**Kick-off: floor-mounted four-axis palletizing robot arm**

Packaging-line integrators buy our conveyors and grippers from the catalogue, but go elsewhere for the arm. They serve feed mills, cement plants and bottlers, where bags and crates are still stacked by hand. We want our own arm, at 300 a year.

**What it must do**
- Carry 180 kg, gripper included, at a reach of 3,060 mm from the swing axis to the centre of the tool flange. It sets its load down every cycle.
- Keep the tool flange level everywhere.
- At 1.8 m from the swing axis, bring the flange anywhere from 0.3 m to 1.9 m above the floor.
- Swing through at least 320°, with a hard stop that holds against the drive's full force.
- Reach at least 95°/s in the swing and in both arm axes, and 250°/s at the flange.
- Return to a taught point within 0.5 mm.

**Where it stands**
- Dusty halls, IP54.
- Base within 1.0 by 1.0 m, connectors included but not their plugs.
- No more than 1,350 kg. It is moved by fork truck, on tines 100 mm wide and 40 mm thick.
- The grease in all four drives can be changed without dismantling the arm.

**What it must fit**
- Grippers with the ISO 9409-1-125-6-M10 face.
- A separate control cabinet on three-phase 400 V, and plant air at 6 bar. Power, signals and air for the gripper run along the arm and can't hang loose in the cell.

**Cost**
Parts and assembly at or under €24,000 for the arm, without the cabinet. Integrators compare us on price first, so spend money only where load or speed asks for it.

Processes and suppliers are open.

---

**What 180 kg at 3 metres asks**

The payload weighs 180 × 9.81 = 1,766 N. I place the shoulder 350 mm in front of the swing axis and 720 mm up, with a 1,250 mm lower arm, a 1,300 mm forearm and a 238 mm wrist offset. With the lower arm 76° forward and the forearm 14° below level, the reach is 350 + 1,213 + 1,261 + 238 = 3,062 mm.

There the payload alone puts 1,766 × 2.474 = 4,370 N m on axis 2. With the arm's own weight I estimate 8,800 N m at worst. The elbow needs about 3,000 N m, of which the payload makes 1,766 × 1.3 = 2,300.

**Keeping the flange level without a fifth motor**

The load hangs 238 mm from the wrist pivot, a moment of 420 N m. A levelling motor could hold it, but the reducer that turns the flange is rated at 412 N m, so this would take a larger one, with its motor, brake and cables, at the end of the arm.

Two parallelograms do it passively. An upper rod ties the wrist to a link on the elbow, and a rear rod ties that link to a bridge on the turret. Their short sides are 400 and 650 mm, set at 140° and 29°. Over the ranges of travel neither comes closer than 21° to folding flat, and the wrist's moment goes into the turret instead of the arm drives.

The rear rod is bowed. With the lower arm level, a straight bar of the same 94 mm depth would pass only 3 mm above the balancer's fork.

**Where the elbow drive sits**

A forearm motor on the turret would need a crank, a driving rod and more pivots. At the elbow, motor and reducer weigh 83 kg and cost axis 2 about 83 × 9.81 × 1.21 = 990 N m. I accept that: it saves castings and bearings, and both arm axes can share one reducer frame with a 325 mm flange. The cost aim decides this.

**A spring for half of axis 2**

That reducer is rated at 4,900 N m, not 8,800. A counterweight worth 6,100 N m at half a metre would weigh 6,100 / (9.81 × 0.5) = 1,240 kg, which nearly uses up the mass limit. Two nested coil springs in a swinging barrel do it instead. They pull with 14 to 26 kN on a pin 234 mm from the axis, so at most 26 × 0.234 = 6.1 kN m.

The peaks of load and help don't coincide, and the drive is left with an estimated 4,850 N m. The motor then gives 4,850 / (171 × 0.85) = 33 of its 38 N m. The reducer has only 1% in hand, so a cycle that never sets the full load down must run slower.

The outer spring's wire reaches 8 × 16,800 × 204 / (π × 23.8³) = 650 MPa, or 760 with the correction for curvature, so both springs are peened and preset. Their fatigue life is still to be calculated.

**Four drives**

- Axis 1 has no weight to lift. With about 3,100 kg m² at full reach, its peak of 7,800 N m gives 2.5 rad/s², or full speed in 0.8 s. It uses the same 6 kW motor as axis 2, at 148:1.
- Axis 3 is rated at 3,700 N m against the 3,000 needed. Its motor could give 35 × 157 × 0.85 = 4,670.
- Axis 4 is rated at 400 N m. A centred load of 180 kg, 0.8 by 0.6 m, has 15 kg m² and reaches full speed in 0.2 s.

All four motors stay under 3,200 rpm at full axis speed; axis 3 is the fastest at 118 / 6 × 157 = 3,090. The cycloidal reducers' own main bearings carry the joints.

The lower arm is screwed to each carrier by nine M16 and twenty-one M10. At 319 and 73 N m and a friction of 0.1 they hold about 7.9 + 8.7 = 16.6 kN m, against a peak of 12.25. The M16 alone would slip.

**Iron below, aluminium beyond the elbow**

At 300 a year a pattern pays for itself, and a casting brings hubs, pads and cable seats that a weldment would need as separate pieces. The base is grey iron. Turret, bridge, lower arm, link and rods are ductile iron. Forearm and wrist housing are aluminium A356-T6, because their weight hangs on axis 2; in iron they would weigh about 2.6 times as much.

The castings have draft, 3 mm of stock on most machined faces, and openings for their cores. The lower arm's walls are nominally 10 mm. Even the full 8,800 N m would stress its middle to only about 21 MPa, so stiffness governs. Its three core holes lie on the neutral axis. Pins, shafts and caps are turned; lids and brackets are laser-cut.

The rods, the elbow link and the wrist turn on pairs of taper roller bearings, preloaded with shims. Plain bushes would cost less, but their play would show at the flange.

**A full turn and still a hard stop**

A fixed block would take the width of dog and block out of the circle. Here a 40 mm dog under the turret pushes a slider 41 mm along a channel, against a steel tube at either end, so the stop lies at ±181°. The drive's peak gives 7,800 / 0.305 = 26 kN, or 119 MPa in the 215 mm² of the tube's thinned mouth, whose steel yields at 235. In a full-speed crash the tube should fold at 90 kN over 68 mm and absorb 6.1 kJ. It is then renewed. With the drive still pushing it would need 6.1 / (90 − 26) = 0.095 m, more than the 82 mm it can fold, so a longer or stronger tube is needed.

**Getting cables through the swing**

A loop outside the base would sweep beyond the footprint. The 35 mm bundle instead lies in a spiral inside the base and rises through a 100 mm tube in the hollow axis 1 reducer. From the turret a conduit follows the arm on clamps and tie plates to an air coupler and a socket at the wrist. Power, signal and air enter at one plate behind the base.

**Bought parts, assembly, service**

Motors, reducers, bearings, seals, clamps and sockets are bought. Assembly starts with the base, its stop and its reducer. Turret, shoulder drive and lower arm follow. The balancer is closed in a press and pinned with the arm 18° forward, where a packer under the eye holds the springs' force. Then come bridge, forearm, wrist, upper rod, elbow link and rear rod. Glued marks record the zeros, and the loom goes in before the connector box is closed.

**Check against the brief**

- Reach: met, 3,062 mm. Payload: not shown, as the 1% margin on axis 2 rests on estimates. Its load must be summed again from weighed parts and measured springs; if it tops 4,900 N m, axis 2 needs a stronger reducer, as harder springs would not help near 18° forward, where their pull runs through the axis.
- Level flange: met by the two parallelograms, whose rods match the arms at 1,250 and 1,300 mm.
- Working height at 1.8 m: met by the joints' ranges, from floor level to about 2.18 m.
- Swing: met, 360°. The stop holds the drive's peak; the crash case is to be tested once the tube is changed.
- Speeds: met in the swing and at the flange, 114 and 295°/s; the arm axes are geared for 108 and 118°/s. With the full load in its worst pose, axis 2 needs 4,850 × 1.66 / 0.85 = 9.5 kW at 95°/s from a 6 kW motor, and axis 3 about 5.9 kW from a 5.5 kW one; these short overloads must be worked out from the motors' torque curves and heating, and are to be tested.
- Return within 0.5 mm: to be tested.
- IP54: to be tested; bearings and drives have seals and O-rings, and the connector box has gaskets.
- Base: met, 848 by 848 mm over the sockets.
- Mass: met. The design mass is 1,120 kg; my sum of the groups comes to about 1,190, so the first arm must be weighed.
- Fork truck: met, the pockets are about 126 by 79 mm.
- Grease: met, each drive has a plugged inlet and outlet.
- Tool face: met. Grippers centre in the 80 mm bore or on the flange's rim, which is turned to the standard's 160 mm, h8. At 168 mm, as wide as the reducer above it, the rim would be 8 mm too large for those that centre on it.
- Supply and air: met, with 400 V motors and air fittings for 10 bar. Clamps and ties hold the lines along the arm, but whether the loops between them keep clear in every pose has yet to be worked out.
- Cost: not costed; quotes must be set against the €24,000 before release. The shared reducer frame, passive levelling, castings and flat sheet parts serve it.

The polyurethane buffers on the arm axes serve for jogging past a limit, not for a crash, which could break the arm or throw its load. The cabinet's safety circuit must therefore watch position and speed of both axes, and cut the drives as soon as the angle left before a buffer is down to what the brakes need from that speed. The model has only a plain stop circuit so far. The watch will cost speed near full reach, where the elbow is at its limit. Servo brakes are made to hold, so the angle in which they stop 180 kg, from full speed and from lower ones, is to be tested. The circuit's limits are set from those angles, and no arm is released before.

Weak spots: the conduit bends tightly at the ends of travel and is a wearing part; its bends must still be checked against the 55 mm radius that the cables bear. The extremes of axes 2 and 3 can't be reached together. The balancer's dead centre lies 18° forward, so with the arm upright the springs pull with the load instead of against it.

design.py (build123d, millimetres) builds the pieces and their assembly, and ends with product, the parts list, where each made piece names the folder of its shop programs. Its other words: bodies: what moves as one, the first standing still; joins: how the copies of a body hold; joints: a tree, each at 0 in the pose drawn; stops: copies that meet at the end of a range; loops: pins that close a linkage; couples: gears, screws, belts and cables; followers: pushed along until they touch; springs: their two ends; order: each copy with the way it comes from, and how far; show: about six seconds of the product at work; stands: false if it is held, hung or bolted down; mounted: what a wall, door or bench holds; pushed: stays until it is moved on; yearly: how many are made in a year; spec: the ratings, loads, sizes and flows of such a product; drives: what moves each axis; tools: tool points with their payload; harnesses: wires and cables with their ends, holds and runs, cut to length. Part 1 of 5:

FILE: design.py
"""Four-axis palletizing robot: 180 kg payload, 3060 mm reach.

Links are drawn in the plane in which the arm swings: x and y lie in it, and z is the
distance from axis 1 toward the balancer's side. Base, turret and wrist stand upright.
"""

import math
from functools import cache
from typing import NamedTuple

from build123d import *


ON = (Align.CENTER, Align.CENTER, Align.MIN)
UNDER = (Align.CENTER, Align.CENTER, Align.MAX)
CENTRE = [(0, 0)]


def polar(r, angle, about=(0, 0)):
    return (about[0] + r * math.cos(math.radians(angle)), about[1] + r * math.sin(math.radians(angle)))


def circle_of(count, d, first=0, about=(0, 0)):
    return [polar(d / 2, first + 360 * k / count, about) for k in range(count)]


def three_groups(d, count, step, first=0):
    return [polar(d / 2, first + group + step * (k - (count - 1) / 2)) for group in (0, 120, 240) for k in range(count)]


class Hub(NamedTuple):
    """A circle that an outline wraps."""
    x: float
    y: float
    r: float


class Holes(NamedTuple):
    """Holes in the face that looks toward side, at that level. Spots are the other two coordinates, in x, y, z order."""
    name: str
    side: str
    level: float
    spots: list
    d: float
    depth: float
    kind: str = "drill"  # drill (through), blind, ream, tap or tap through
    counterbore: tuple = ()
    pitch: float = 0
    turn: float = 0  # of the face, about z


class Seat(NamedTuple):
    """A round machined recess from level down to floor; cored is the hole that is there before."""
    name: str
    side: str
    level: float
    spots: list
    d: float
    floor: float
    cored: float = 0
    fit: bool = False
    lead: tuple = ()  # width and length of a lead-in that isn't the usual one


class Flat(NamedTuple):
    """A rectangular patch that is milled down to level, from so high above it."""
    name: str
    side: str
    level: float
    spots: list
    size: tuple
    high: float = 3


# ---------------------------------------------------------------- axes and pose
SHOULDER = (-350, 720)
LOWER_ARM = 1250
FOREARM = 1300
WRIST_OFFSET = 238
FLANGE_DROP = 172
REAR_LEVER, REAR_ANGLE = 650, 29  # short side of the lower parallelogram
FRONT_LEVER, FRONT_ANGLE = 400, 140  # short side of the upper parallelogram
TRUNNION = (354, 666)
FORK_RADIUS, FORK_ANGLE = 234, -112.5  # the balancer's pin on the lower arm

AXIS_1, AXIS_2, AXIS_3, FLANGE_TURN = -50, -32, -11, -50
AXIS_1_RANGE, AXIS_2_RANGE, AXIS_3_RANGE, AXIS_4_RANGE = (-180, 180), (-40, 90), (-17, 110), (-360, 360)
BASE_ANGLE = -90 - AXIS_1
ARM_ANGLE = 90 + AXIS_2
ELBOW = polar(LOWER_ARM, ARM_ANGLE, SHOULDER)
WRIST = polar(-FOREARM, AXIS_3, ELBOW)
REAR_LUG = polar(REAR_LEVER, REAR_ANGLE)
FRONT_LUG = polar(FRONT_LEVER, FRONT_ANGLE)
BRIDGE_PIVOT = polar(REAR_LEVER, REAR_ANGLE, SHOULDER)
REAR_PIVOT = polar(REAR_LEVER, REAR_ANGLE, ELBOW)
FRONT_PIVOT = polar(FRONT_LEVER, FRONT_ANGLE, ELBOW)
WRIST_PIVOT = polar(FRONT_LEVER, FRONT_ANGLE, WRIST)
FORK = polar(FORK_RADIUS, FORK_ANGLE)
FORK_PIVOT = polar(FORK_RADIUS, FORK_ANGLE + ARM_ANGLE, SHOULDER)
BALANCER_LENGTH = math.dist(TRUNNION, FORK_PIVOT)

# ---------------------------------------------------------------- shop sizes
DRAFT, LONG_DRAFT = 1.5, 1
STOCK = 3  # on cast faces that are machined
LEAD_IN = 0.8
EDGE_BREAK = 0.3  # on the cut edges that a hand meets: milled, but drawn square
PLAY = 0.04  # off a pilot's or a journal's diameter
PRESS = 0.02
# Bores over 100 for the reducers' and motors' pilots are H7: finish-milled to a bore gauge instead of bored
SHEET, PLATE, THICK_PLATE = 3.04, 6.35, 7.94
GASKET, GASKET_SET = 3, 2.4  # free, and squeezed
PITCH = {3: 0.5, 4: 0.7, 5: 0.8, 6: 1, 8: 1.25, 10: 1.5, 12: 1.75, 16: 2, 20: 2.5, 24: 3}
CLEAR = {3: 3.4, 4: 4.5, 5: 5.5, 6: 6.6, 8: 9, 10: 11, 12: 13.5, 16: 17.5, 20: 22}
HEAD = {3: 5.5, 4: 7, 5: 8.5, 6: 10, 8: 13, 10: 16, 12: 18, 16: 24, 20: 30}
SOCKET = {3: 2.5, 4: 3, 5: 4, 6: 5, 8: 6, 10: 8, 12: 10, 16: 14, 20: 17}


# ---------------------------------------------------------------- drives
class Reducer(NamedTuple):
    """A two-stage cycloidal reducer. Its output face lies on z = 0; depths run down from there."""
    length: float
    output_d: float
    head: float  # thickness of the carrier's output flange
    body_d: float
    flange_d: float
    flange: tuple
    bolt_circle: float
    bolt: int
    journal_d: float
    bearing_d: float
    bearing_w: float
    seal_w: float
    disc_w: float
    pins: int
    pin_circle: float
    pin_d: float
    throw: float
    crank_circle: float
    crank_d: float
    cam_d: float
    post_circle: float
    post_d: float
    spur: float  # teeth of a crankshaft's gear to those of the input gear
    gear: tuple
    bore: float
    screws: tuple  # (thread, depth, spots) in the output face

    @property
    def case_spots(self):
        return circle_of(16, self.bolt_circle, 11.25)

    @property
    def bearing_top(self):
        return self.head + self.seal_w + 3

    @property
    def disc_top(self):
        return self.bearing_top + self.bearing_w + 1

    @property
    def disc_end(self):
        return self.disc_top + 2 * self.disc_w + 1


CRANK_ANGLE = 60  # the crankshafts lie between the three groups of output screws
BASE_REDUCER = Reducer(
    length=112, output_d=390, head=9, body_d=424, flange_d=484, flange=(25, 55), bolt_circle=454, bolt=12,
    journal_d=372, bearing_d=404, bearing_w=21, seal_w=8, disc_w=18, pins=52, pin_circle=398, pin_d=12, throw=2.4,
    crank_circle=220, crank_d=30, cam_d=54, post_circle=250, post_d=80, spur=2 / 3, gear=(3, 17), bore=120,
    screws=((16, 28, circle_of(24, 344)),))
ARM_REDUCER = Reducer(
    length=136, output_d=250, head=35, body_d=280, flange_d=325, flange=(60, 90), bolt_circle=302, bolt=12,
    journal_d=208, bearing_d=248, bearing_w=19, seal_w=8, disc_w=18, pins=40, pin_circle=242, pin_d=10, throw=2,
    crank_circle=112, crank_d=24, cam_d=42, post_circle=150, post_d=46, spur=3.9, gear=(3, 17), bore=54,
    screws=((16, 28, three_groups(176, 3, 19)), (10, 20, three_groups(226, 7, 10.5))))
SHOULDER_REDUCER = ARM_REDUCER._replace(spur=4.25)
WRIST_REDUCER = Reducer(
    length=72, output_d=120, head=11, body_d=136, flange_d=168, flange=(32, 50), bolt_circle=153, bolt=6,
    journal_d=110, bearing_d=126, bearing_w=10, seal_w=5, disc_w=10, pins=24, pin_circle=122, pin_d=7, throw=1.5,
    crank_circle=62, crank_d=11, cam_d=17, post_circle=78, post_d=22, spur=2.5, gear=(2, 9), bore=34,
    screws=((8, 15, three_groups(98, 3, 19)),))


class Motor(NamedTuple):
    """A servo motor. Its flange face lies on z = 0 and its shaft points up."""
    square: float
    length: float
    spigot: float
    bolt_circle: float
    bolt: int
    flange: float
    shaft_d: float
    shaft: float
    key: tuple  # width, and height above the shaft
    end_thread: int
    stator_d: float
    rotor_d: float
    bearing: tuple
    seal: tuple  # outside and width of the shaft's seal
    brake: tuple
    cap: tuple
    sockets: tuple  # depths of the power and the encoder socket

    @property
    def spots(self):
        return circle_of(4, self.bolt_circle, 45)


MAIN_MOTOR = Motor(square=180, length=325, spigot=114.3, bolt_circle=200, bolt=12, flange=18, shaft_d=35, shaft=55, key=(10, 3),
                   end_thread=8, stator_d=156, rotor_d=96, bearing=(72, 17), seal=(52, 7), brake=(128, 48), cap=(120, 55), sockets=(262, 302))
ELBOW_MOTOR = MAIN_MOTOR._replace(length=265, sockets=(202, 242))
WRIST_MOTOR = Motor(square=130, length=150, spigot=110, bolt_circle=145, bolt=8, flange=12, shaft_d=22, shaft=40, key=(6, 2.5),
                    end_thread=5, stator_d=114, rotor_d=68, bearing=(44, 12), seal=(35, 7), brake=(87, 26), cap=(86, 40), sockets=(100, 132))
SOCKET_OUT, SOCKET_MOUTH = 19, 20  # a socket's axis from the motor's side, and its mouth from the middle
GEAR_MODULE, PINION_TEETH, CENTRE_TEETH, BACKLASH = 2.5, 22, 94, 0.08
GEAR_FACE = (6, 31)  # above the base reducer's output face
GEAR_BEARING, GEAR_BEARINGS = (110, 140, 16), (-36, 34)  # ball bearings 61822 under and over the centre gear, and their undersides
PINION_BEARING = (55, 80, 13)  # ball bearing 61911-2RS
MOTOR_1_ANGLE, MOTOR_1_TURN = 78, 90
MOTOR_1 = polar(GEAR_MODULE * (PINION_TEETH + CENTRE_TEETH) / 2, MOTOR_1_ANGLE)
CENTRE_TURN = MOTOR_1_ANGLE + (180 - (MOTOR_1_TURN - MOTOR_1_ANGLE) * PINION_TEETH) / CENTRE_TEETH  # in mesh with the pinion
CORD = 2  # of the O-rings
GROOVE = (2.7, 1.55)
RING_LEAD = (0.7, 1.2)  # the 30 degree lead-in for a motor's O-ring
SPRING_WASHERS = {8: (8.45, 13, 1.4), 10: (10.6, 16, 1.8), 16: (16.9, 24, 2.8)}  # pressed flat under the reducers' output screws
PLUG_THREAD, PLUG_PITCH = 10, 1
DRAIN_THREAD, DRAIN_PITCH = 16, 1.5

TURRET_SEAT = 330  # heights on axis 1
BASE_TOP = TURRET_SEAT - BASE_REDUCER.flange[1]
DECK_TOP = 396
MOTOR_1_SEAT = 500
TUBE_D, TUBE_BORE, TUBE_FLANGE, TUBE_CIRCLE = 100, 90, 150, 136  # the cable tube
TUBE_SEAL = (TUBE_D, 120, 12)  # closes the grease room of axis 1 below
ARM_SEAT = 110  # across the arm, on axes 2 and 3
CASE_SEAT = ARM_SEAT - ARM_REDUCER.flange[1]
MOTOR_SEAT = -60
WRIST_OUTPUT = -140  # heights on axis 4, from the wrist pivot
WRIST_CASE_SEAT = WRIST_OUTPUT + WRIST_REDUCER.flange[1]
WRIST_MOTOR_SEAT = -42
AXIS_4 = (-WRIST_OFFSET, 0)

# ---------------------------------------------------------------- pivots
PIN_D, BEARING_D, BEARING_W, CUP_W = 55, 80, 17, 14  # taper roller bearing 32911
STUB_D, HUB_BEARING_W, HUB_CUP_W = 50, 20, 15.5  # taper roller bearing 32010X, of the same outside
CUP_SEAT, ALLOY_CUP_SEAT = BEARING_D - PRESS, BEARING_D - 2 * PRESS  # N7 in iron, P7 in aluminium
SEAL_BORE, SEAL_W = 65, 6
SHIM, HUB_SHIM = (55.1, 68, 2), (50.1, 62, 2)  # packs that are made up to the preload of the bearings
SHOULDER_BORE = 75
EYE_R, EYE_W, EYE_SHOULDER = 50, 50, 3
ROD_PLANE = 123
PIVOT_GAP = 3
LUG = (ROD_PLANE + EYE_W / 2 + PIVOT_GAP, 213)  # faces of the lugs of elbow link and bridge
WRIST_LUG = (59, ROD_PLANE - EYE_W / 2 - PIVOT_GAP)
PIVOT_CAP_D, PIVOT_CAP_T, PIVOT_CIRCLE = 92, 10, 41
HUB_R, HUB_W, HUB_GAP = 61, 70, 4  # the hubs of elbow link and wrist
HUB_CAP_D, HUB_CAP_T, HUB_CIRCLE = 116, 10, 98
STUB_FLANGE_D, STUB_FLANGE_T, STUB_CIRCLE = 100, 14, 82
STUB_BEARINGS = (32, 48)  # backs of the two cups, from the stub's flange
END_PLATE_D, END_PLATE_T, END_CIRCLE = 62, 10, 34
ELBOW_PAD = 171  # the lower arm's face under the elbow link
TIP_PAD = 8  # the forearm's face beside the wrist

# ---------------------------------------------------------------- balancer
BALANCER_PLANE = 182
CHEEK_IN, CHEEK_OUT = 151, 183  # from the balancer's plane
CHEEK_TOP = 795
BARREL_R, BARREL_BORE_R, BARREL_FLANGE_R, BARREL_FLAT = 145, 136, 165, 147
BARREL_REAR, BARREL_FRONT = -205, 370
BARREL_PILOT, BARREL_VENT = 276, 80
FRONT_PLATE_T = 22
BALANCER_BEARING, BALANCER_SHOULDER = (30, 62, 25), 55  # sealed spherical roller bearings at the trunnions and in the rod's eye
TRUNNION_D, TRUNNION_CAP_D, TRUNNION_CIRCLE = 36, 88, 68
TRUNNION_FACE = CHEEK_OUT + 2
ROD_D, ROD_THREAD = 45, 24
EYE_THREAD, EYE_PITCH, ROD_STUD = 30, 2, 40
GUIDE_D, GUIDE_FLANGE_D, GUIDE_FLANGE_T, GUIDE_SUNK, GUIDE_LENGTH, GUIDE_CIRCLE = 66, 122, 12, 10, 88, 96
FORK_PIN_D, FORK_BORE, FORK_HEAD_D, FORK_CIRCLE = BALANCER_BEARING[0], 36, 80, 62
FORK_FAR, FORK_SLOT, FORK_FACE = 128, 52, 255
ROD_EYE_R, ROD_EYE_W, ROD_EYE_NECK = 42, 40, 74
ROD_EYE_FOOT = 76  # it spans the wiper's seat, and carries the closed pack's preload into the guide at 14 MPa
SEAT_BACK, SEAT_T, SEAT_STEP = -78, 16, 16  # the steps pilot the end coils past the middle of their wire
SEAT_HUB_D, SEAT_HUB, NUT_WELL_D, NUT_SEAT = 103, SEAT_BACK + 52, 56, SEAT_BACK + 28  # the rod's nut is sunk in the seat
SPRING_NAMES = ("Outer spring", "Inner spring")
SPRINGS = [(228, 23.812, 10, 790), (165, 17.462, 12.5, 700)]  # outside, wire, coils, free length; 7.7 of air lies between them
MANDREL_D, MANDREL_BORE, MANDREL_L, MANDREL_CIRCLE = 127, 101.6, 282, 115  # the sleeve that guides the inner spring to past its middle

# ---------------------------------------------------------------- loom
LOOM_D, SLEEVE_D = 42, 35
CLAMP_L, CLAMP_W, CLAMP_H, CLAMP_PITCH, CLAMP_GRIP = 71, 30, 58, 52, 38.5  # DIN 3015 size 5
TIE_PADS, TIE_PAD_TOP, TIE_PITCH = (275, 880), 305, 84
EARTH_LUG, LOCK_WASHER, SEALING_WASHER = 1, (6.4, 11, 0.7), (3.05, 7.5, 1)
BUFFER_L, BUFFER_W, BUFFER_T, BUFFER_PITCH = 58, 30, 12, 36

# ---------------------------------------------------------------- stop of axis 1
# A dog under the turret pushes a slider behind the base against a steel tube, one degree past each end of the range
# The tube bears the drive's peak of 26 kN. A crash at full speed, load and reach brings 6.1 kJ: the tube folds at 90 kN, over 68 of the 82 mm that it can, and is then renewed.
DOG_RADIUS, DOG_D, DOG_SET, DOG_OUT, DOG_BOSS_D = 305, 40, 55, 21, 76
SLIDER, SLIDER_RIDGE, SLIDER_NOSE = (90, 64, 47), (46, 7), (32, 32)  # length, width and height; the ridge's width and the nose's length, each with its height above that
SLIDER_PLAY, SLIDER_TRAVEL = 0.4, 41
CRUSH_D, CRUSH_BORE, CRUSH_L, CRUSH_END, CRUSH_AXIS = 44.45, 38, 125, 8, 30  # its closed end, and its axis above the channel's floor
CHANNEL_L = SLIDER[0] + 2 * (SLIDER_TRAVEL + CRUSH_L)
KEEPER_T, KEEPER_SCREWS = 12.7, [(x, 45) for x in (-72, -24, 24, 72)]  # from the channel's middle
RANGE_CIRCLE = 536

# ---------------------------------------------------------------- zero marks
# Each axis has a pair. They are glued on in line, with the arm gauged to its zero: facing front, lower arm upright, forearm level.
MARK_SIZE, MARK_T, POINTER_L = (12, 24), 1.52, 62
MARK_1_ANGLE, MARK_1_RADIUS, MARK_1_LEVEL = 60, 332, 306  # on a tongue of the turret; the base's lies on a pillar outside the dog's way
MARK_RADIUS, MARK_TONGUE, MARK_PAD = 186, 71, 77  # on axes 2 and 3 a tongue reaches across to a pad on the lower arm
MARK_3_ANGLE = 245  # on the forearm


def pair(at, pitch, angle=0):
    return circle_of(2, pitch, angle, at)


# ---------------------------------------------------------------- shaping
def outline(nodes, inset=0):
    """A face bounded anticlockwise by lines that wrap each Hub and turn at each corner (x, y, radius)."""
    def tangents(circles):
        ways = []
        for (a, ra), (b, rb) in zip(circles, circles[1:] + circles[:1]):
            ways.append((b - a).normalized().rotate(Axis.Z, math.degrees(math.asin((ra - rb) / (b - a).length))))
        return ways

    def left(way):
        return Vector(-way.Y, way.X)

    ways = tangents([(Vector(n[0], n[1]), n.r if isinstance(n, Hub) else 0) for n in nodes])
    arcs = []
    for node, before, after in zip(nodes, ways[-1:] + ways, ways):
        centre, r = Vector(node[0], node[1]), node[2]
        turn = math.degrees(math.atan2(before.cross(after).Z, before.dot(after)))
        if isinstance(node, Hub):
            turn %= 360
        else:
            r = math.copysign(r, turn)
            centre += left(before) * r - before * (r * math.tan(math.radians(turn / 2)))
        arcs.append([centre - left(before).rotate(Axis.Z, turn * k / 2) * (r - inset) for k in range(3)])
    edges = []
    for arc, following in zip(arcs, arcs[1:] + arcs[:1]):
        if (arc[0] - arc[2]).length > 1e-6:
            edges.append(Edge.make_three_point_arc(*arc))
        edges.append(Edge.make_line(arc[2], following[0]))
    return Face(Wire(edges))


def oblong(x0, x1, y0, y1, r=0):
    return [(x0, y0, r), (x1, y0, r), (x1, y1, r), (x0, y1, r)]


def around(spot, length, width, r):
    return oblong(spot[0] - length / 2, spot[0] + length / 2, spot[1] - width / 2, spot[1] + width / 2, r)


def prism(nodes, start, end, plane=Plane.XY, edge=0, inset=0):
    """An outline drawn out from start to end along the plane's normal, with rounded edges."""
    with BuildPart() as body:
        extrude(plane.offset(start) * outline(nodes, inset), amount=end - start, dir=plane.z_dir)
        if edge:
            ends = body.faces().filter_by(plane)
            fillet(ends.edges(), edge)
    return body.part


def drafted(nodes, start, end, edge=0, inset=0, draft=DRAFT):
    """An outline that narrows by the draft from z = start to z = end, where its edge is rounded."""
    with BuildPart() as body:
        extrude(outline(nodes, inset), amount=abs(end - start), dir=(0, 0, 1), taper=draft)
        if edge:
            fillet(body.faces().sort_by(Axis.Z)[-1].edges(), edge)
        if end < start:
            mirror(about=Plane.XY, mode=Mode.REPLACE)
    return Pos(0, 0, start) * body.part


def slab(nodes, low, parting, high, edge=0, inset=0, draft=DRAFT):
    """An outline with draft both ways from the parting."""
    return drafted(nodes, parting, low, edge, inset, draft) + drafted(nodes, parting, high, edge, inset, draft)


def beam(nodes, profile, parting, edge, inset=0):
    """A limb with this outline in the arm's plane and this profile (x, z) across it, drafted and rounded."""
    low, high = min(p[1] for p in profile) - 5, max(p[1] for p in profile) + 5
    with BuildPart() as body:
        add(slab(nodes, low, parting, high, inset=inset))
        add(prism(profile, -400, 400, Plane.XZ, inset=inset), mode=Mode.INTERSECT)
        broad = [e for f in body.faces() if abs(f.normal_at().Z) > 0.5 for e in f.edges()]
        fillet([e for e in broad if broad.count(e) == 1], edge)
    return body.part


def boss(spot, d, foot, top, plane=Plane.XY, edge=2, draft=3):
    """A round boss that is d across at its foot."""
    with BuildPart() as body:
        with BuildSketch(Plane(plane.from_local_coords((*spot, foot)), plane.x_dir, plane.z_dir * (top - foot))):
            Circle(d / 2)
        extrude(amount=abs(top - foot), taper=draft)
        if edge:
            fillet(body.faces().sort_by(Axis((0, 0, 0), plane.z_dir * (top - foot)))[-1].edges(), edge)
    return body.part


def turned(profile):
    """A body of revolution about z through the points (radius, z)."""
    with BuildPart() as body:
        with BuildSketch(Plane.XZ):
            Polygon(*profile, align=None)
        revolve(axis=Axis.Z)
    return body.part


def sleeve(bore, d, low, high):
    return turned([(bore / 2, low), (d / 2, low), (d / 2, high), (bore / 2, high)])


def on_face(side, level, spot):
    """The place of a spot on a face, with z pointing out of the metal."""
    axis, point, normal = "XYZ".index(side[1]), list(spot), [0, 0, 0]
    point.insert(axis, level)
    normal[axis] = 1 if side[0] == "+" else -1
    return Plane(tuple(point), (0, 1, 0) if axis == 0 else (1, 0, 0), tuple(normal)).location


def mouths(cut):
    turn = Rot(0, 0, cut.turn if isinstance(cut, Holes) else 0)
    return [turn * on_face(cut.side, cut.level, spot) for spot in cut.spots]


def cutters(cut):
    """What a machined feature takes away."""
    if isinstance(cut, Flat):
        tool = prism(oblong(-cut.size[0] / 2, cut.size[0] / 2, -cut.size[1] / 2, cut.size[1] / 2, 9.5), 0, cut.high + 2)
    elif isinstance(cut, Seat):
        r, deep, (wide, long) = cut.d / 2, abs(cut.level - cut.floor), cut.lead or (LEAD_IN, LEAD_IN)
        tool = turned([(0, -deep), (r, -deep), *([(r, -long), (r + wide, 0)] if cut.fit else [(r, 0)]), (0, 0)])
    else:
        mouth = [(cut.d / 2, 0)]
        if cut.counterbore:
            wide, deep = cut.counterbore
            mouth = [(cut.d / 2, -deep), (wide / 2, -deep), (wide / 2, 0)]
        tip = 0.3 * cut.d * (cut.kind == "blind")
        tool = turned([(0, -cut.depth - tip), (cut.d / 2, -cut.depth), *mouth, (0, 0)])
    return [mouth * tool for mouth in mouths(cut)]


def machined(blank, cuts):
    with BuildPart() as piece:
        add(blank)
        add([tool for cut in cuts.values() for tool in cutters(cut)], mode=Mode.SUBTRACT)
    return piece.part


def features(*cuts):
    return {cut.name: cut for cut in cuts}


# ---------------------------------------------------------------- base
def octagon(x, y, flat_x, flat_y, r):
    quarter = [(x, flat_y, r), (flat_x, y, r)]
    half = quarter + [(-a, b, r) for a, b, _ in quarter[::-1]]
    return half + [(-a, -b, r) for a, b, _ in half]


BASE_PLATE = octagon(424, 328, 356, 260, 10)
BASE_FOOT = octagon(419, 320, 238, 152, 45)
BASE_CROWN = octagon(408, 288, 218, 134, 45)
FOOT_H, PLATE_TOP, CROWN_TOP, BASE_WALL, NECK_R = 16, 38, 228, 9, 250
BASE_OPENING = octagon(379, 280, 222, 134, 0)  # underneath, where the floor plate closes it
FLOOR_SCREWS = [(x * a, y * b) for a in (1, -1) for b in (1, -1) for x, y in ((70, 291), (205, 291), (309, 215), (390, 90))]
FORK_POCKET = (260, 386, 128, 207)
NOTCH_W, NOTCH_FLOOR = 152, 137
BOX_W, BOX_FACE, BOX_TOP, BOX_FLOOR = 280, 482, 210, 46  # the connector box behind the base
BOX_MIDDLE = 118
BATTERY_AT, BATTERY_WINDOW = (0, 422), (116, 72)
BASE_CLAMP = (-96, 186, 88)  # on a rib that hangs from the roof and faces the connector box's opening
EARTH_AT = (10, 400)  # under the battery window
SUMP_FLOOR, SUMP_WELL, SUMP_LOW, SUMP_HOLE = 211, 198, 178, 112  # the floor of the grease room, with a well for the cable tube's flange
SEAL_BOSS = 12  # the wall round the tube's seal, as cast: thin enough for the floor to feed it
DRAIN_LEVEL = 236
STOP_PAD = around((0, DOG_RADIUS - 4), CHANNEL_L + 82, 144, 40)  # at its foot
STOP_SCREWS = [(x, DOG_RADIUS + a * y) for a in (1, -1) for x, y in KEEPER_SCREWS]
BASE_MARK = Rot(0, 0, MARK_1_ANGLE + 90) * Pos(MARK_1_RADIUS + 18, 0, MARK_1_LEVEL) * Rot(0, 0, 90)
QUARTERS = [(1, 1), (-1, 1), (-1, -1), (1, -1)]
PLATE_SCREWS = [(x, y) for x in (-128, 0, 128) for y in (-82, 82)]
LID_SCREWS = [(68 * a, 40 * b) for a, b in QUARTERS]
BASE_CUTS = features(
    Flat("feet", "-Z", 0, [(331 * a, 229 * b) for a, b in QUARTERS], (212, 208)),
    Holes("anchor holes", "+Z", PLATE_TOP, [(x * a, y * b) for a, b in QUARTERS for x, y in ((314, 298), (358, 264))], CLEAR[20], PLATE_TOP),
    Holes("levelling screws", "+Z", PLATE_TOP, [(394 * a, 222 * b) for a, b in QUARTERS], 20, PLATE_TOP, "tap through"),
    Holes("dowel holes", "+Z", PLATE_TOP, pair((0, 310), 560), 16, PLATE_TOP, "ream"),
    Holes("floor screws", "-Z", FOOT_H, FLOOR_SCREWS, 6, 12, "tap"),
    Seat("neck", "+Z", BASE_TOP + STOCK, CENTRE, 2 * NECK_R + 8, BASE_TOP, BASE_REDUCER.body_d - 2 * STOCK),
    Seat("reducer pilot", "+Z", BASE_TOP, CENTRE, BASE_REDUCER.body_d, BASE_TOP - 21, BASE_REDUCER.body_d - 2 * STOCK, True),
    Holes("case screws", "+Z", BASE_TOP, BASE_REDUCER.case_spots, 12, 26, "tap"),
    Seat("seal seat", "+Z", SUMP_WELL, CENTRE, TUBE_SEAL[1], SUMP_WELL - TUBE_SEAL[2] - 1, SUMP_HOLE, True),
    Holes("grease outlet", "-Y", -NECK_R - 1.5, [(0, DRAIN_LEVEL)], DRAIN_THREAD, 24, "tap through", pitch=DRAIN_PITCH),
    Flat("stop pad", "+Z", BASE_TOP, [(0, DOG_RADIUS - 4)], (CHANNEL_L + 82, 140)),
    Flat("stop channel", "+Z", BASE_TOP - SLIDER[2], [(0, DOG_RADIUS)], (CHANNEL_L, SLIDER[1]), SLIDER[2]),
    Holes("stop screws", "+Z", BASE_TOP, STOP_SCREWS, 12, 30, "tap"),
    *[Holes(f"tube screw {side}", side, a * (CHANNEL_L / 2 + 35), [(DOG_RADIUS, BASE_TOP - SLIDER[2] + CRUSH_AXIS)], CLEAR[8], 35) for side, a in (("+X", 1), ("-X", -1))],
    Holes("clamp screws", "+Y", BASE_CLAMP[1], pair(BASE_CLAMP[::2], CLAMP_PITCH, 90), 6, 15, "tap"),
    Holes("earth screw", "+Z", BOX_FLOOR, [EARTH_AT], 6, 15, "tap"),
    Holes("lid screws", "+Z", BOX_TOP, [(x, BATTERY_AT[1] + y) for x, y in LID_SCREWS], 6, 22, "tap through"),
    Holes("plate screws", "+Y", BOX_FACE, [(x, BOX_MIDDLE + y) for x, y in PLATE_SCREWS], 6, 15, "tap"),
)


@cache
def base_outside():
    neck = turned([(0, NOTCH_FLOOR), (NECK_R + 4, NOTCH_FLOOR), (NECK_R + 0.4, BASE_TOP), (0, BASE_TOP)])
    with BuildPart() as feet:
        for a, b in QUARTERS:
            foot = [(x * a, y * b, 10) for x, y in ((232, 130), (423, 130), (423, 259), (355, 327), (232, 327))]
            add(drafted(foot[::a * b], FOOT_H, -STOCK))
        add(drafted(BASE_FOOT, -STOCK, FOOT_H, inset=BASE_WALL + 5), mode=Mode.SUBTRACT)
    with BuildPart() as base:
        loft([Pos(0, 0, PLATE_TOP) * outline(BASE_FOOT), Pos(0, 0, CROWN_TOP) * outline(BASE_CROWN)], ruled=True)
        fillet(base.faces().sort_by(Axis.Z)[-1].edges(), 9)
        add([drafted(BASE_PLATE, FOOT_H, PLATE_TOP, 3), feet.part])
        add(turned([(0, CROWN_TOP), (NECK_R + 10, CROWN_TOP), (NECK_R + 1, CROWN_TOP + 9), (NECK_R, BASE_TOP + STOCK), (0, BASE_TOP + STOCK)]))
        add([drafted(STOP_PAD, FOOT_H, BASE_TOP + STOCK), drafted(oblong(-BOX_W / 2 - 5, BOX_W / 2 + 5, 270, BOX_FACE + 30), FOOT_H, BOX_TOP, 10)])
        split(bisect_by=Plane.XZ.offset(-BOX_FACE))
        add(BASE_MARK * drafted(around((0, 0), 28, 32, 5), CROWN_TOP - 1 - MARK_1_LEVEL, 0))
        add(drafted(around((0, -290), NOTCH_W + 2, 160, 8), CROWN_TOP + 12, NOTCH_FLOOR, 5) - neck, mode=Mode.SUBTRACT)
        add(boss((0, 0), BASE_REDUCER.body_d - 2 * STOCK, BASE_TOP + STOCK, BASE_TOP - 20, edge=0, draft=DRAFT), mode=Mode.SUBTRACT)
        add(drafted(around((0, DOG_RADIUS), CHANNEL_L, SLIDER[1], 16), BASE_TOP + STOCK, BASE_TOP - SLIDER[2] + STOCK, 6, STOCK), mode=Mode.SUBTRACT)
    return base.part


@cache
def base_room():
    """The loom's room and the connector box, open below, behind and at the battery window."""
    hole, wall, roof = SUMP_HOLE / 2, NECK_R - 12, CROWN_TOP - BASE_WALL
    with BuildPart() as room:
        loft([Pos(0, 0, PLATE_TOP) * outline(BASE_FOOT, BASE_WALL), Pos(0, 0, roof) * outline(BASE_CROWN, BASE_WALL - 1)], ruled=True)
        add(drafted(STOP_PAD, roof + 1, BOX_TOP - 2), mode=Mode.SUBTRACT)
        add([drafted(BASE_OPENING, PLATE_TOP, FOOT_H), drafted(STOP_PAD, PLATE_TOP, BOX_TOP - 2, 8, BASE_WALL + 2)])
        add(slab(oblong(22 - BOX_W / 2, BOX_W / 2 - 22, 250, BOX_FACE + 30, 12), BOX_FLOOR, BOX_MIDDLE, BOX_TOP - 22, 8))
        add(drafted(around(BATTERY_AT, *BATTERY_WINDOW, 8), BOX_TOP - 23, BOX_TOP + 25, inset=-0.6))
        walls = [around((a * (FORK_POCKET[0] + 100), 0), 200, 700, 12) for a in (1, -1)]
        add([drafted(nodes, CROWN_TOP, FORK_POCKET[2] - BASE_WALL, 16, -BASE_WALL - 2) for nodes in walls], mode=Mode.SUBTRACT)
        add(drafted(around((0, -310), NOTCH_W, 160, 12), CROWN_TOP, NOTCH_FLOOR - BASE_WALL, 12, -BASE_WALL - 1), mode=Mode.SUBTRACT)
        add(turned([(0, SUMP_LOW), (hole + SEAL_BOSS - 1, SUMP_LOW), (hole + SEAL_BOSS, SUMP_WELL - 10), (90, SUMP_WELL - 10), (103, SUMP_FLOOR - 10), (wall, SUMP_FLOOR - 10),
                    (wall + 4, CROWN_TOP), (0, CROWN_TOP)]), mode=Mode.SUBTRACT)
        x, y, z = BASE_CLAMP
        rib = drafted(oblong(x - 24, x + 24, y - 26, y + 20, 8), SUMP_FLOOR, z - 38, 3)
        add(split(rib, Plane.XZ.offset(-y), mode=Mode.PRIVATE), mode=Mode.SUBTRACT)
    return room.part


def base_sump():
    """The grease room under the reducer, with a channel that leads the old grease to the outlet."""
    hole, r = SUMP_HOLE / 2, BASE_REDUCER.body_d / 2 + 3
    with BuildPart() as sump:
        add(turned([(0, SUMP_LOW), (hole - 0.5, SUMP_LOW), (hole, SUMP_WELL), (85, SUMP_WELL), (98, SUMP_FLOOR), (r - 1, SUMP_FLOOR), (r, BASE_TOP - 20), (0, BASE_TOP - 20)]))
        add(drafted(oblong(-15, 15, 22 - NECK_R, -200, 6), DRAIN_LEVEL + 12, SUMP_FLOOR))
    return sump.part


def fork_tunnels():
    x0, x1, low, high = FORK_POCKET
    return [slab(oblong(*sorted((a * x0, a * x1)), -330, 330, 12), low, (low + high) / 2, high, 8, -0.5) for a in (1, -1)]


def make_base():
    with BuildPart() as base:
        add(base_outside())
        add([base_room(), base_sump(), *fork_tunnels()], mode=Mode.SUBTRACT)
    return machined(base.part, BASE_CUTS)


# ---------------------------------------------------------------- turret
RING_R, RING_LOW, DECK_LOW = 285, 311, 378
CHAMBER_D, CHAMBER_TOP = 256, TURRET_SEAT + 38  # round the centre gear
GEAR_BOSS_D, GEAR_BOSS = 170, TURRET_SEAT + GEAR_BEARINGS[1]  # holds the centre gear's upper bearing
GEAR_SHOULDER = GEAR_BOSS + GEAR_BEARING[2] + 0.2  # with the gear's end play
PINION_BORE_TOP = 407  # where the cored cone that leads the pinion's bearing in runs out
LIFTING_HOLE, CHEEK_BOSS = (163, 749), (381, 578)
HOUSING_R, HOUSING_FAR, HOUSING_BLOCK = 175, -135, 198
CHEEK_REAR = [(262, DECK_LOW, 70), Hub(*TRUNNION, 68), (372, 738, 12), (372, CHEEK_TOP + STOCK, 7)]
NEAR_CHEEK = [(-150, DECK_LOW, 7), *CHEEK_REAR, (232, CHEEK_TOP + STOCK, 7), (232, 662, 130), (25, 552, 260)]
FAR_CHEEK = [(-180, DECK_LOW, 7), *CHEEK_REAR, (226, CHEEK_TOP + STOCK, 7), (214, 772, 14), (-180, 772, 7)]
NEAR_POCKET = [(-70, 412, 10), (240, 412, 50), (336, 580, 14), (262, 640, 14), (38, 528, 240)]  # inside the cheeks
FAR_POCKET = [(166, 412, 14), (240, 412, 50), (336, 580, 14), (272, 640, 14), (272, 690, 14), (166, 690, 14)]
CHEEK_WINDOW = oblong(-130, 142, DECK_TOP - 110, 700, 70)
TROUGH_FLOOR = [(-240, DECK_LOW - 7, 0), (266, DECK_LOW - 7, 77), (309, 448, 0), (285, 459, 0), (250, DECK_TOP, 50), (-240, DECK_TOP, 0)]  # at the far cheek
TROUGH_PLAN = [(-230, 20, 0), (-215, -150, 0), (-150, -230, 120), (-140, -400, 0), (450, -400, 0), (450, 20, 0)]
FOOT_PLAN = [(-170, -200, 30), (-163, 0, 0), (-168, 128, 8), (-335, 128, 20), (-358, 0, 0), (-355, -80, 20)]  # of the plate under the shoulder housing
SKIRT_WINDOWS = [(-62, -4), (14, 72), (90, 142), (160, 204)]
TONGUE_END = 293.5  # a flat beside the zero mark, on which the turret lies in the fixture
STOP_TOP, STOP_RADIUS = 645, 240
TURRET_FRONT = [(-622, STOP_TOP + STOCK, 8), (-622, 578, 8), (-452, 574, 170), (-342, 386, 12)]
PEDESTAL = [(-500, 640, 12), (-500, 580, 12), (-452, 578, 60), (-340, 388, 12), (-170, 388, 12), (-170, STOP_TOP + 60, 12)]
PEDESTAL_POCKET = [(-326, 410, 14), (-192, 410, 14), (-192, 590, 14), (-300, 535, 100), (-396, 532, 14)]
BRIDGE_SCREWS = [(x, -BALANCER_PLANE + a * 170) for a in (1, -1) for x in (262, 297, 332)]
BRIDGE_DOWELS, DOWEL, DOWEL_OUT = [(279.5, y) for _, y in BRIDGE_SCREWS[::3]], (8, 20), 8
FRONT_BUFFER = (SHOULDER[0] - STOP_RADIUS + 8, -46)
REAR_STOP = (-200, 874)  # middle of the rear buffer's seat
FRONT_CLAMP, REAR_CLAMP = (-372, 10, 392), (-163, 112, 790)  # on faces that lean by the draft
TURRET_SCREWS = [polar(172, a) for a in (15, 30, 120, 135, *range(225, 331, 15))]
TURRET_CUTS = features(
    Seat("carrier seat", "-Z", TURRET_SEAT - 6, CENTRE, BASE_REDUCER.output_d, TURRET_SEAT, CHAMBER_D, True),
    Seat("gear boss", "-Z", GEAR_BOSS - STOCK, CENTRE, GEAR_BOSS_D + 6, GEAR_BOSS, GEAR_BEARING[1] - 2 * STOCK),
    Seat("gear bearing seat", "-Z", GEAR_BOSS, CENTRE, GEAR_BEARING[1], GEAR_SHOULDER, TUBE_D - 2 * STOCK, True),
    Seat("gear relief", "-Z", GEAR_SHOULDER, CENTRE, GEAR_BEARING[1] - 9, GEAR_SHOULDER + 2, TUBE_D - 2 * STOCK),
    Seat("tube bore", "-Z", GEAR_SHOULDER + 2, CENTRE, TUBE_D, DECK_TOP + 1, TUBE_D - 2 * STOCK, True),
    Seat("pinion bearing bore", "-Z", TURRET_SEAT, [MOTOR_1], PINION_BEARING[1], PINION_BORE_TOP, PINION_BEARING[1] - 2 * STOCK),
    Seat("ring face", "-Z", RING_LOW - STOCK, CENTRE, 2 * RING_R + 12, RING_LOW, 496),
    Seat("dog face", "-Z", RING_LOW - STOCK, [(-DOG_RADIUS, 0)], DOG_BOSS_D + 8, RING_LOW, DOG_D - 1),
    Seat("dog bore", "-Z", RING_LOW, [(-DOG_RADIUS, 0)], DOG_D, RING_LOW + DOG_SET, 0, True),
    Holes("range stop threads", "-Z", RING_LOW, circle_of(24, RANGE_CIRCLE, 180)[1:], 12, 16, "tap"),  # for dogs that narrow the range
    Flat("motor 1 seat", "+Z", MOTOR_1_SEAT, [MOTOR_1], (204, 200), 2 * STOCK),
    Seat("motor 1 pilot", "+Z", MOTOR_1_SEAT, [MOTOR_1], MAIN_MOTOR.spigot, MOTOR_1_SEAT - 8, PINION_BEARING[1] + 2 * STOCK, True),
    Holes("motor 1 screws", "+Z", MOTOR_1_SEAT, circle_of(4, MAIN_MOTOR.bolt_circle, 45, MOTOR_1), 12, 20, "tap"),
    Holes("carrier screws", "+Z", DECK_TOP, TURRET_SCREWS, CLEAR[16], DECK_TOP - TURRET_SEAT, counterbore=(26, 14)),
    Holes("grease port 1", "+Z", DECK_TOP, [polar(100, -135), polar(100, -45)], PLUG_THREAD, 30, "tap through", pitch=PLUG_PITCH),
    Flat("bridge seats", "+Z", CHEEK_TOP, [(298, -BALANCER_PLANE + a * 167) for a in (1, -1)], (172, 52)),
    Holes("bridge screws", "+Z", CHEEK_TOP, BRIDGE_SCREWS, 10, 23, "tap"),
    Holes("bridge dowels", "+Z", CHEEK_TOP, BRIDGE_DOWELS, DOWEL[0], DOWEL[1] - DOWEL_OUT, "ream"),
    Flat("gate flat", "-X", TURRET_FRONT[0][0] + 0.5, [(0, 613)], (60, 100)),  # where the founder's gate is pared off
    Flat("buffer seats", "-Y", -28, [(FRONT_BUFFER[0], STOP_TOP + 11), (REAR_STOP[0], REAR_STOP[1] + 11)], (120, 22), 45),
    Holes("front buffer screws", "+Z", STOP_TOP, pair(FRONT_BUFFER, BUFFER_PITCH), 6, 15, "tap"),
    Holes("rear buffer screws", "+Z", REAR_STOP[1], pair((REAR_STOP[0], -46), BUFFER_PITCH), 6, 15, "tap"),
    Seat("case seat", "-Y", -CASE_SEAT - STOCK, [SHOULDER], ARM_REDUCER.flange_d + 3, -CASE_SEAT, ARM_REDUCER.body_d - 2 * STOCK),
    Seat("case pilot", "-Y", -CASE_SEAT, [SHOULDER], ARM_REDUCER.body_d, 30, ARM_REDUCER.body_d - 2 * STOCK, True),
    Seat("motor 2 pilot", "+Y", -MOTOR_SEAT, [SHOULDER], MAIN_MOTOR.spigot, 30, MAIN_MOTOR.spigot - 2 * STOCK, True, RING_LEAD),
    Holes("case screws", "-Y", -CASE_SEAT, circle_of(16, ARM_REDUCER.bolt_circle, 11.25, SHOULDER), 12, 26, "tap"),
    Seat("motor 2 seat", "+Y", STOCK - MOTOR_SEAT, [SHOULDER], 244, -MOTOR_SEAT, MAIN_MOTOR.spigot - 2 * STOCK),
    Holes("motor 2 screws", "+Y", -MOTOR_SEAT, circle_of(4, MAIN_MOTOR.bolt_circle, 45, SHOULDER), 12, 20, "tap"),
    Holes("grease port 2", "+Y", -MOTOR_SEAT, pair(SHOULDER, 218), PLUG_THREAD, 30, "tap through", pitch=PLUG_PITCH),
    Holes("lifting hole", "-Y", CHEEK_IN - BALANCER_PLANE - 3, [LIFTING_HOLE], 18, CHEEK_OUT - CHEEK_IN + 3),
    Holes("accessory screws", "-Y", -BALANCER_PLANE - CHEEK_OUT - 7, [(x, z) for x in (-12, 143) for z in (418, 436)], 8, 16, "tap"),
    *[Holes(f"{name} clamp screws", side, x * math.cos(math.radians(turn)), pair(spot, CLAMP_PITCH, 90), 6, 15, "tap", turn=turn)
      for name, side, (x, *spot), turn in (("front", "-X", FRONT_CLAMP, -DRAFT), ("rear", "+X", REAR_CLAMP, DRAFT))],
    *[cut for side, a in (("-Y", -1), ("+Y", 1)) for face in [a * TRUNNION_FACE - BALANCER_PLANE] for cut in (
        Seat(f"trunnion face {side}", side, face + a * STOCK, [TRUNNION], 120, face, 0),
        Seat(f"trunnion bore {side}", side, face, [TRUNNION], TRUNNION_D, a * (CHEEK_IN - 1) - BALANCER_PLANE, 0, True),
        Holes(f"trunnion screws {side}", side, face, circle_of(4, TRUNNION_CIRCLE, 0, TRUNNION), 8, 19, "tap"))],
)


def above_deck():
    """The deck falls to both sides by its draft."""
    fall = 300 * math.tan(math.radians(LONG_DRAFT))
    return prism([(-300, DECK_TOP - fall, 0), (0, DECK_TOP, 0), (300, DECK_TOP - fall, 0), (300, 450, 0), (-300, 450, 0)], -300, 300, Plane.YZ)


@cache
def turret_outside():
    """It has draft to both sides of the upright plane through axis 1 in which the arm swings."""
    inner, near, far, side = BALANCER_PLANE + CHEEK_IN, BALANCER_PLANE + CHEEK_OUT, BALANCER_PLANE - CHEEK_IN, Plane.XZ
    middle = (inner + near) / 2
    with BuildPart() as trough:  # the cheeks that carry the balancer, and the floor between them
        add(side * drafted(TROUGH_FLOOR, 0, middle, draft=LONG_DRAFT))
        add(prism(TROUGH_PLAN, 300, 500), mode=Mode.INTERSECT)
        add(side * slab(NEAR_CHEEK, inner, middle, near, 6))
        add(prism([(-near - 1, DECK_LOW - 1, 46), (0, DECK_LOW - 16, 0), (0, 900, 0), (-near - 1, 900, 0)], -300, 500, Plane.YZ), mode=Mode.INTERSECT)
        add(side * (drafted(FAR_CHEEK, 0, far, 5) - drafted(CHEEK_WINDOW, far, 0)))
        add([side * drafted(NEAR_POCKET, inner, middle, 6), side * drafted(FAR_POCKET, far, 16, 6)], mode=Mode.SUBTRACT)
        add(boss(TRUNNION, 112, near - 2, BALANCER_PLANE + TRUNNION_FACE + STOCK, side, 0))
        add(boss(TRUNNION, 112, 0, BALANCER_PLANE - TRUNNION_FACE - STOCK, side, 0))
        add(boss(LIFTING_HOLE, 38, far - 2, far + 3, side, 1.5, 10))
        add(side * slab(oblong(230, 374, CHEEK_TOP - 15, CHEEK_TOP + STOCK, 2), inner, middle, near + 2))  # the pad under the bridge's foot
        add(boss((0, 0), 22, -4, 9, Plane((CHEEK_BOSS[0], -middle, CHEEK_BOSS[1]), z_dir=(5, 0, -3))))
        outboard = prism([(-near - 10, DECK_LOW - 1, 0), (45 - near, DECK_LOW - 1, 0), (3 - middle, DECK_LOW + 13, 0), (-3 - middle, 410, 0), (-3 - middle, 460, 0), (-near - 10, 460, 0)], -50, 200, Plane.YZ)
        for x in (-12, 143):
            add(side * drafted([(x - 12, DECK_LOW, 5), (x + 12, DECK_LOW, 5), (x + 20, 453, 8), (x - 20, 453, 8)], near - 40, near + 7, 2) & outboard)
    with BuildPart() as pedestal:  # the shoulder housing on its hollow foot
        add(side * slab(oblong(-400, -100, 384, 422), -150, 0, 220, draft=LONG_DRAFT))
        add(prism(FOOT_PLAN, 300, 500), mode=Mode.INTERSECT)
        add(side * slab(PEDESTAL, HOUSING_FAR + 4, 0, CASE_SEAT - 6, 6))
        add(side * slab([*TURRET_FRONT, (-318, 392, 8), (-432, 560, 120), (-505, 600, 60), (-528, STOP_TOP + STOCK, 8)], -30, 0, 73, 5))
        add([boss(SHOULDER, 2 * HOUSING_R + 3, 0, end, side, edge, DRAFT) for end, edge in ((HOUSING_FAR, 8), (CASE_SEAT - 2, 3))])
        add(boss(SHOULDER, ARM_REDUCER.flange_d + 1, CASE_SEAT - 3, CASE_SEAT + STOCK, side, 0))
        add(side * slab([(-250, 758, 8), (-150, 758, 8), (-140, REAR_STOP[1] + STOCK, 8), (-250, REAR_STOP[1] + STOCK, 8)], -24, 0, 12, 4))
        add(side * drafted([(-236, REAR_STOP[1] + STOCK, 7), (-236, 852, 7), (-198, 821, 7), (-160, 821, 7), (-160, REAR_STOP[1] + STOCK, 7)], 0, 68, 4))
        add([side * Pos(*SHOULDER) * block for block in (slab(oblong(-40, 14, 160, HOUSING_BLOCK, 5), -25, 0, CASE_SEAT - 2, 2),
                                                         drafted(oblong(-13, 13, 166, MARK_RADIUS + 1.5, 3), 0, MARK_TONGUE))])
        gusset = prism([(-100, 410, 0), (0, 410, 0), (0, 546, 0), (-30, 545, 20)], -400, -200, Plane.YZ)
        add([side * drafted(oblong(x - 1, x + 17, 400, 560), 0, 110) & gusset for x in (-322, -262)])  # ribs under the hub
        add(side * drafted(oblong(FRONT_CLAMP[0], -330, FRONT_CLAMP[2] - 38, FRONT_CLAMP[2] + 46, 5), 0, -40))
        add(side * drafted(oblong(REAR_CLAMP[0] - 70, REAR_CLAMP[0], 690, REAR_CLAMP[2] + 44, 6), 0, HOUSING_FAR + 8))
        add(side * drafted(PEDESTAL_POCKET, HOUSING_FAR - 1, -6, 6), mode=Mode.SUBTRACT)
        add(boss(SHOULDER, 2 * HOUSING_R - 30, HOUSING_FAR - 1, MOTOR_SEAT - STOCK, side, 10), mode=Mode.SUBTRACT)
    tongue = side * drafted(around((polar(MARK_1_RADIUS, MARK_1_ANGLE)[0] - 10, RING_LOW + 17), 46, 33, 4), -190, -TONGUE_END)
    with BuildPart() as turret:
        add(turned([(0, RING_LOW - STOCK), (RING_R, RING_LOW - STOCK), (RING_R, 332), (274, 337), (258, DECK_LOW), (258, DECK_TOP + 1), (0, DECK_TOP + 1)]))
        fillet([e for e in turret.edges().filter_by(GeomType.CIRCLE) if RING_LOW < e.center().Z < DECK_LOW - 1], 4)
        add(above_deck(), mode=Mode.SUBTRACT)
        add([trough.part, pedestal.part])
        add([Pos(-DOG_RADIUS, 0) * sleeve(0, DOG_BOSS_D, RING_LOW - STOCK, DECK_TOP), side * slab(oblong(-DOG_RADIUS, -250, RING_LOW + 10, DECK_TOP - 4), -32, 0, 32)])
        add(split(tongue, Plane.YZ.rotated((0, 0, MARK_1_ANGLE)).offset(MARK_1_RADIUS), Keep.BOTTOM, Mode.PRIVATE))
        add(Pos(*MOTOR_1) * (side * slab(oblong(-95, 95, MOTOR_1_SEAT - 32, MOTOR_1_SEAT + 5, 6), -93, 0, 93, 3)))  # the stool of motor 1
        add(boss(MOTOR_1, 136, MOTOR_1_SEAT - 28, DECK_TOP - 6, edge=0, draft=8))
    return turret.part

def turret_room():
    """Under the deck: the groove round the carrier's seat, the centre gear's chamber and the cable tube's bore."""
    seat, chamber, hub, bearing, tube = BASE_REDUCER.output_d / 2 - STOCK, CHAMBER_D / 2, GEAR_BOSS_D / 2, GEAR_BEARING[1] / 2 - STOCK, TUBE_D / 2 - STOCK
    face, shoulder = TURRET_SEAT - STOCK, GEAR_SHOULDER - STOCK
    return turned([(0, RING_LOW - STOCK), (250, RING_LOW - STOCK), (242, DECK_LOW), (209, DECK_LOW), (207, TURRET_SEAT - 6), (seat + 0.2, TURRET_SEAT - 6), (seat, face),
                   (chamber + 1, face), (chamber, CHAMBER_TOP), (hub + 0.5, CHAMBER_TOP), (hub, GEAR_BOSS - STOCK), (bearing + 0.4, GEAR_BOSS - STOCK), (bearing, shoulder),
                   (tube + 0.5, shoulder), (tube, DECK_TOP + 1), (0, DECK_TOP + 1)]) - above_deck()


def pinion_room():
    bore = PINION_BEARING[1] / 2
    return Pos(*MOTOR_1) * turned([(0, RING_LOW), (bore - STOCK, RING_LOW), (bore - STOCK, PINION_BORE_TOP - 9), (bore + STOCK, PINION_BORE_TOP + 7),
                                   (bore + STOCK, MOTOR_1_SEAT + 10), (0, MOTOR_1_SEAT + 10)])


def shoulder_room():
    return (boss(SHOULDER, ARM_REDUCER.body_d - 2 * STOCK + 1, CASE_SEAT + STOCK, -30, Plane.XZ, 0, LONG_DRAFT)
            + boss(SHOULDER, MAIN_MOTOR.spigot - 2 * STOCK + 1, -30, MOTOR_SEAT - STOCK, Plane.XZ, 0, LONG_DRAFT))


def skirt_windows():
    inside = sleeve(0, 450, RING_LOW, DECK_TOP)
    return [Plane.XZ * drafted(oblong(*ends, 338, 374, 9), RING_R, 110) - inside for ends in SKIRT_WINDOWS]


def make_turret():
    with BuildPart() as turret:
        add(turret_outside())
        for room in (turret_room(), pinion_room(), shoulder_room(), skirt_windows()):
            add(room, mode=Mode.SUBTRACT)
    return machined(turret.part, TURRET_CUTS)


# ---------------------------------------------------------------- bridge: the rear rod's fixed pivot
BRIDGE_FOOT = 16
# The far dowel locates the bridge; the near one clocks it, in a slot that points to the other and takes up the error in their distance
DOWEL_HOLE_AT, DOWEL_SLOT_AT = [(x, -y) for x, y in BRIDGE_DOWELS]
DOWEL_SLOT, DOWEL_DEPTH = (DOWEL[0] + 3, DOWEL[0] + PLAY), DOWEL_OUT + 1
BRIDGE_CUTS = features(
    Flat("feet", "-Y", CHEEK_TOP, [(296, BALANCER_PLANE + a * 165) for a in (1, -1)], (160, 60), 2 * STOCK),
    Flat("gate flat", "+Y", BRIDGE_PIVOT[1] + EYE_R - 0.8, [(BRIDGE_PIVOT[0], BALANCER_PLANE)], (30, 76), 7),  # where the founder's gate is milled off
    Seat("near face", "+Z", LUG[1] + STOCK, [BRIDGE_PIVOT], 104, LUG[1], PIN_D - 2 * STOCK),
    Seat("far face", "-Z", LUG[0] - STOCK, [BRIDGE_PIVOT], 104, LUG[0], PIN_D - 2 * STOCK),
    Seat("pin bore", "+Z", LUG[1], [BRIDGE_PIVOT], PIN_D, LUG[0] - STOCK - 1, PIN_D - 2 * STOCK, True),
    Holes("foot screws", "+Y", CHEEK_TOP + BRIDGE_FOOT, [(x, -y) for x, y in BRIDGE_SCREWS], CLEAR[10], BRIDGE_FOOT, counterbore=(19, 1)),
    Holes("dowel hole", "-Y", CHEEK_TOP, [DOWEL_HOLE_AT], DOWEL[0] + PRESS, DOWEL_DEPTH, "ream"),
)


def across_bridge(half):
    """A section (from the balancer's plane, height, radius), mirrored and drawn out along the balancer."""
    return prism([(BALANCER_PLANE + z, y, r) for z, y, r in half] + [(BALANCER_PLANE - z, y, r) for z, y, r in half[::-1] if z], -450, -100, Plane.ZY)


@cache
def bridge_outside():
    foot, mid = CHEEK_TOP - 2 * STOCK + 0.5, BALANCER_PLANE
    side = [(229, foot, 0), (365, foot, 0), (365, 880, 60), (336, 972, 60), Hub(*BRIDGE_PIVOT, EYE_R), (229, 950, 70)]
    with BuildPart() as bridge:
        add(slab(side, mid - CHEEK_OUT - 5, mid, mid + CHEEK_OUT + 5, draft=LONG_DRAFT))
        add(across_bridge([(CHEEK_OUT, foot - 20, 0), (CHEEK_OUT, 872, 16), (72, 976, 16), (29, 979, 3), (29, 1100, 0)]), mode=Mode.INTERSECT)
        for a in (1, -1):  # recesses for the screw heads
            add(drafted(oblong(245, 349, CHEEK_TOP + BRIDGE_FOOT - 0.7, 940, 4), mid + a * (CHEEK_OUT + 1), mid + a * 159), mode=Mode.SUBTRACT)
        add([boss(BRIDGE_PIVOT, 97, mid + 25, LUG[1] + STOCK, edge=0), boss(BRIDGE_PIVOT, 97, mid - 25, LUG[0] - STOCK, edge=0)])
    return bridge.part


def bridge_cores():
    """The arch, and the lug's bore."""
    return [across_bridge([(148, CHEEK_TOP - 50, 0), (148, 868, 90), (58, 949, 90), (0, 951, 0)]), Pos(*BRIDGE_PIVOT) * sleeve(0, PIN_D - 2 * STOCK, LUG[0] - STOCK, LUG[1] + STOCK)]


def make_bridge():
    with BuildPart() as bridge:
        add(machined(bridge_outside() - bridge_cores(), BRIDGE_CUTS))
        with BuildSketch(on_face("-Y", CHEEK_TOP, DOWEL_SLOT_AT)):
            SlotOverall(*DOWEL_SLOT, rotation=90)
        extrude(amount=-DOWEL_DEPTH, mode=Mode.SUBTRACT)
    return bridge.part


# ---------------------------------------------------------------- lower arm
ARM_FAR, ARM_PARTING, ARM_NEAR, ARM_WALL = 80, 160, 268, 10
ARM_OUTLINE = [Hub(0, 0, 173), (330, -118, 2600), (800, -103, 4000), Hub(LOWER_ARM, 0, 140), (800, 103, 4000), (330, 118, 2600)]
ARM_PROFILE = [(-250, ARM_FAR, 20), (215, ARM_FAR, 300), (420, 118, 500), (800, 118, 600), (1060, ARM_FAR, 400), (1450, ARM_FAR, 20),
               (1450, 205, 20), (1140, 205, 20), (960, 268, 350), (700, 292, 2500), (330, 292, 900), (200, ARM_NEAR, 200), (-250, ARM_NEAR, 20)]
ARM_RELIEF = [(820, -190, 30), (1500, -190, 30), (1500, 190, 30), (1072, 190, 30), (1106, 14, 110)]  # room for the elbow link
ARM_CORE_HOLES, ARM_CORE_D = [(350, 0), (635, 0), (920, 0)], 80  # in the far wall, where the core stands
ARM_CORE_SLOT = (90, 32, 15)  # in the near wall, under each tie plate, where the core is held down
ARM_GATE = (22, 40)  # a flat on the hub's rim, where the founder's gate is cut off
ARM_ENDS = [(0, 0), (LOWER_ARM, 0)]
# Posts that meet the buffers just past the ends of the hinges' ranges: one at the shoulder, and at the elbow one for folded and one for open
SHOULDER_STOP, ELBOW_STOPS = (STOP_RADIUS, 28), [polar(-226, angle, ARM_ENDS[1]) for angle in (1.5, 22)]
ARM_MARKS = [Pos(*end) * Rot(0, 0, angle) * Pos(MARK_RADIUS + 14, 0, MARK_PAD) * Rot(180, 0, 90) for end, angle in zip(ARM_ENDS, (0, MARK_3_ANGLE - 90))]
ELBOW_PORT = polar(88, CRANK_ANGLE, ARM_ENDS[1])  # the elbow link uncovers it with the arm 45 degrees forward
RECESS_D, HUB_BOSS_D, HUB_BOSS_BORE, HUB_BOSS_TOP, RIB = 296, 116, 82, 246, 14
LARGE_SPOTS, SMALL_SPOTS = ([(x0 + x, y) for x0, _ in ARM_ENDS for x, y in spots] for _, _, spots in ARM_REDUCER.screws)
LOWER_ARM_CUTS = features(
    Seat("carrier seats", "-Z", ARM_FAR, ARM_ENDS, ARM_REDUCER.output_d, ARM_SEAT, 120, True),
    Seat("elbow pad", "+Z", ELBOW_PAD + STOCK, ARM_ENDS[1:], 140, ELBOW_PAD, 60),
    Seat("stub seat", "+Z", ELBOW_PAD, ARM_ENDS[1:], STUB_FLANGE_D, ELBOW_PAD - STUB_FLANGE_T, 56, True),
    Holes("stub screws", "+Z", ELBOW_PAD - STUB_FLANGE_T, circle_of(8, STUB_CIRCLE, 0, ARM_ENDS[1]), 8, 18, "tap"),
    Holes("large screws", "+Z", ELBOW_PAD, LARGE_SPOTS, CLEAR[16], ELBOW_PAD - ARM_SEAT, counterbore=(26, 16)),
    Holes("small screws", "+Z", ELBOW_PAD, SMALL_SPOTS, CLEAR[10], ELBOW_PAD - ARM_SEAT, counterbore=(18, 11)),
    Seat("fork pin seat", "+Z", ARM_NEAR, [FORK], FORK_HEAD_D + 2, FORK_FACE),
    Seat("fork bore", "+Z", FORK_FACE, [FORK], FORK_BORE, FORK_FAR - 1, 0, True),
    Holes("fork pin screws", "+Z", FORK_FACE, circle_of(4, FORK_CIRCLE, 0, FORK), 6, 15, "tap"),
    Holes("tie plate screws", "+Z", TIE_PAD_TOP, [spot for x in TIE_PADS for spot in pair((x, 0), TIE_PITCH, 90)], 6, 15, "tap"),
    # Grease goes in here, over the spur gears, and leaves behind the reducer at the motor's seat
    Holes("shoulder grease port", "+Z", ELBOW_PAD - 8, CENTRE, PLUG_THREAD, 35, "tap through", pitch=PLUG_PITCH),
    Holes("elbow grease port", "+Z", ELBOW_PAD, [ELBOW_PORT], PLUG_THREAD, 10, "tap", pitch=PLUG_PITCH),
    Holes("elbow grease way", "+Z", ELBOW_PAD - 10, [ELBOW_PORT], 8, ELBOW_PAD - 10 - ARM_SEAT),
)
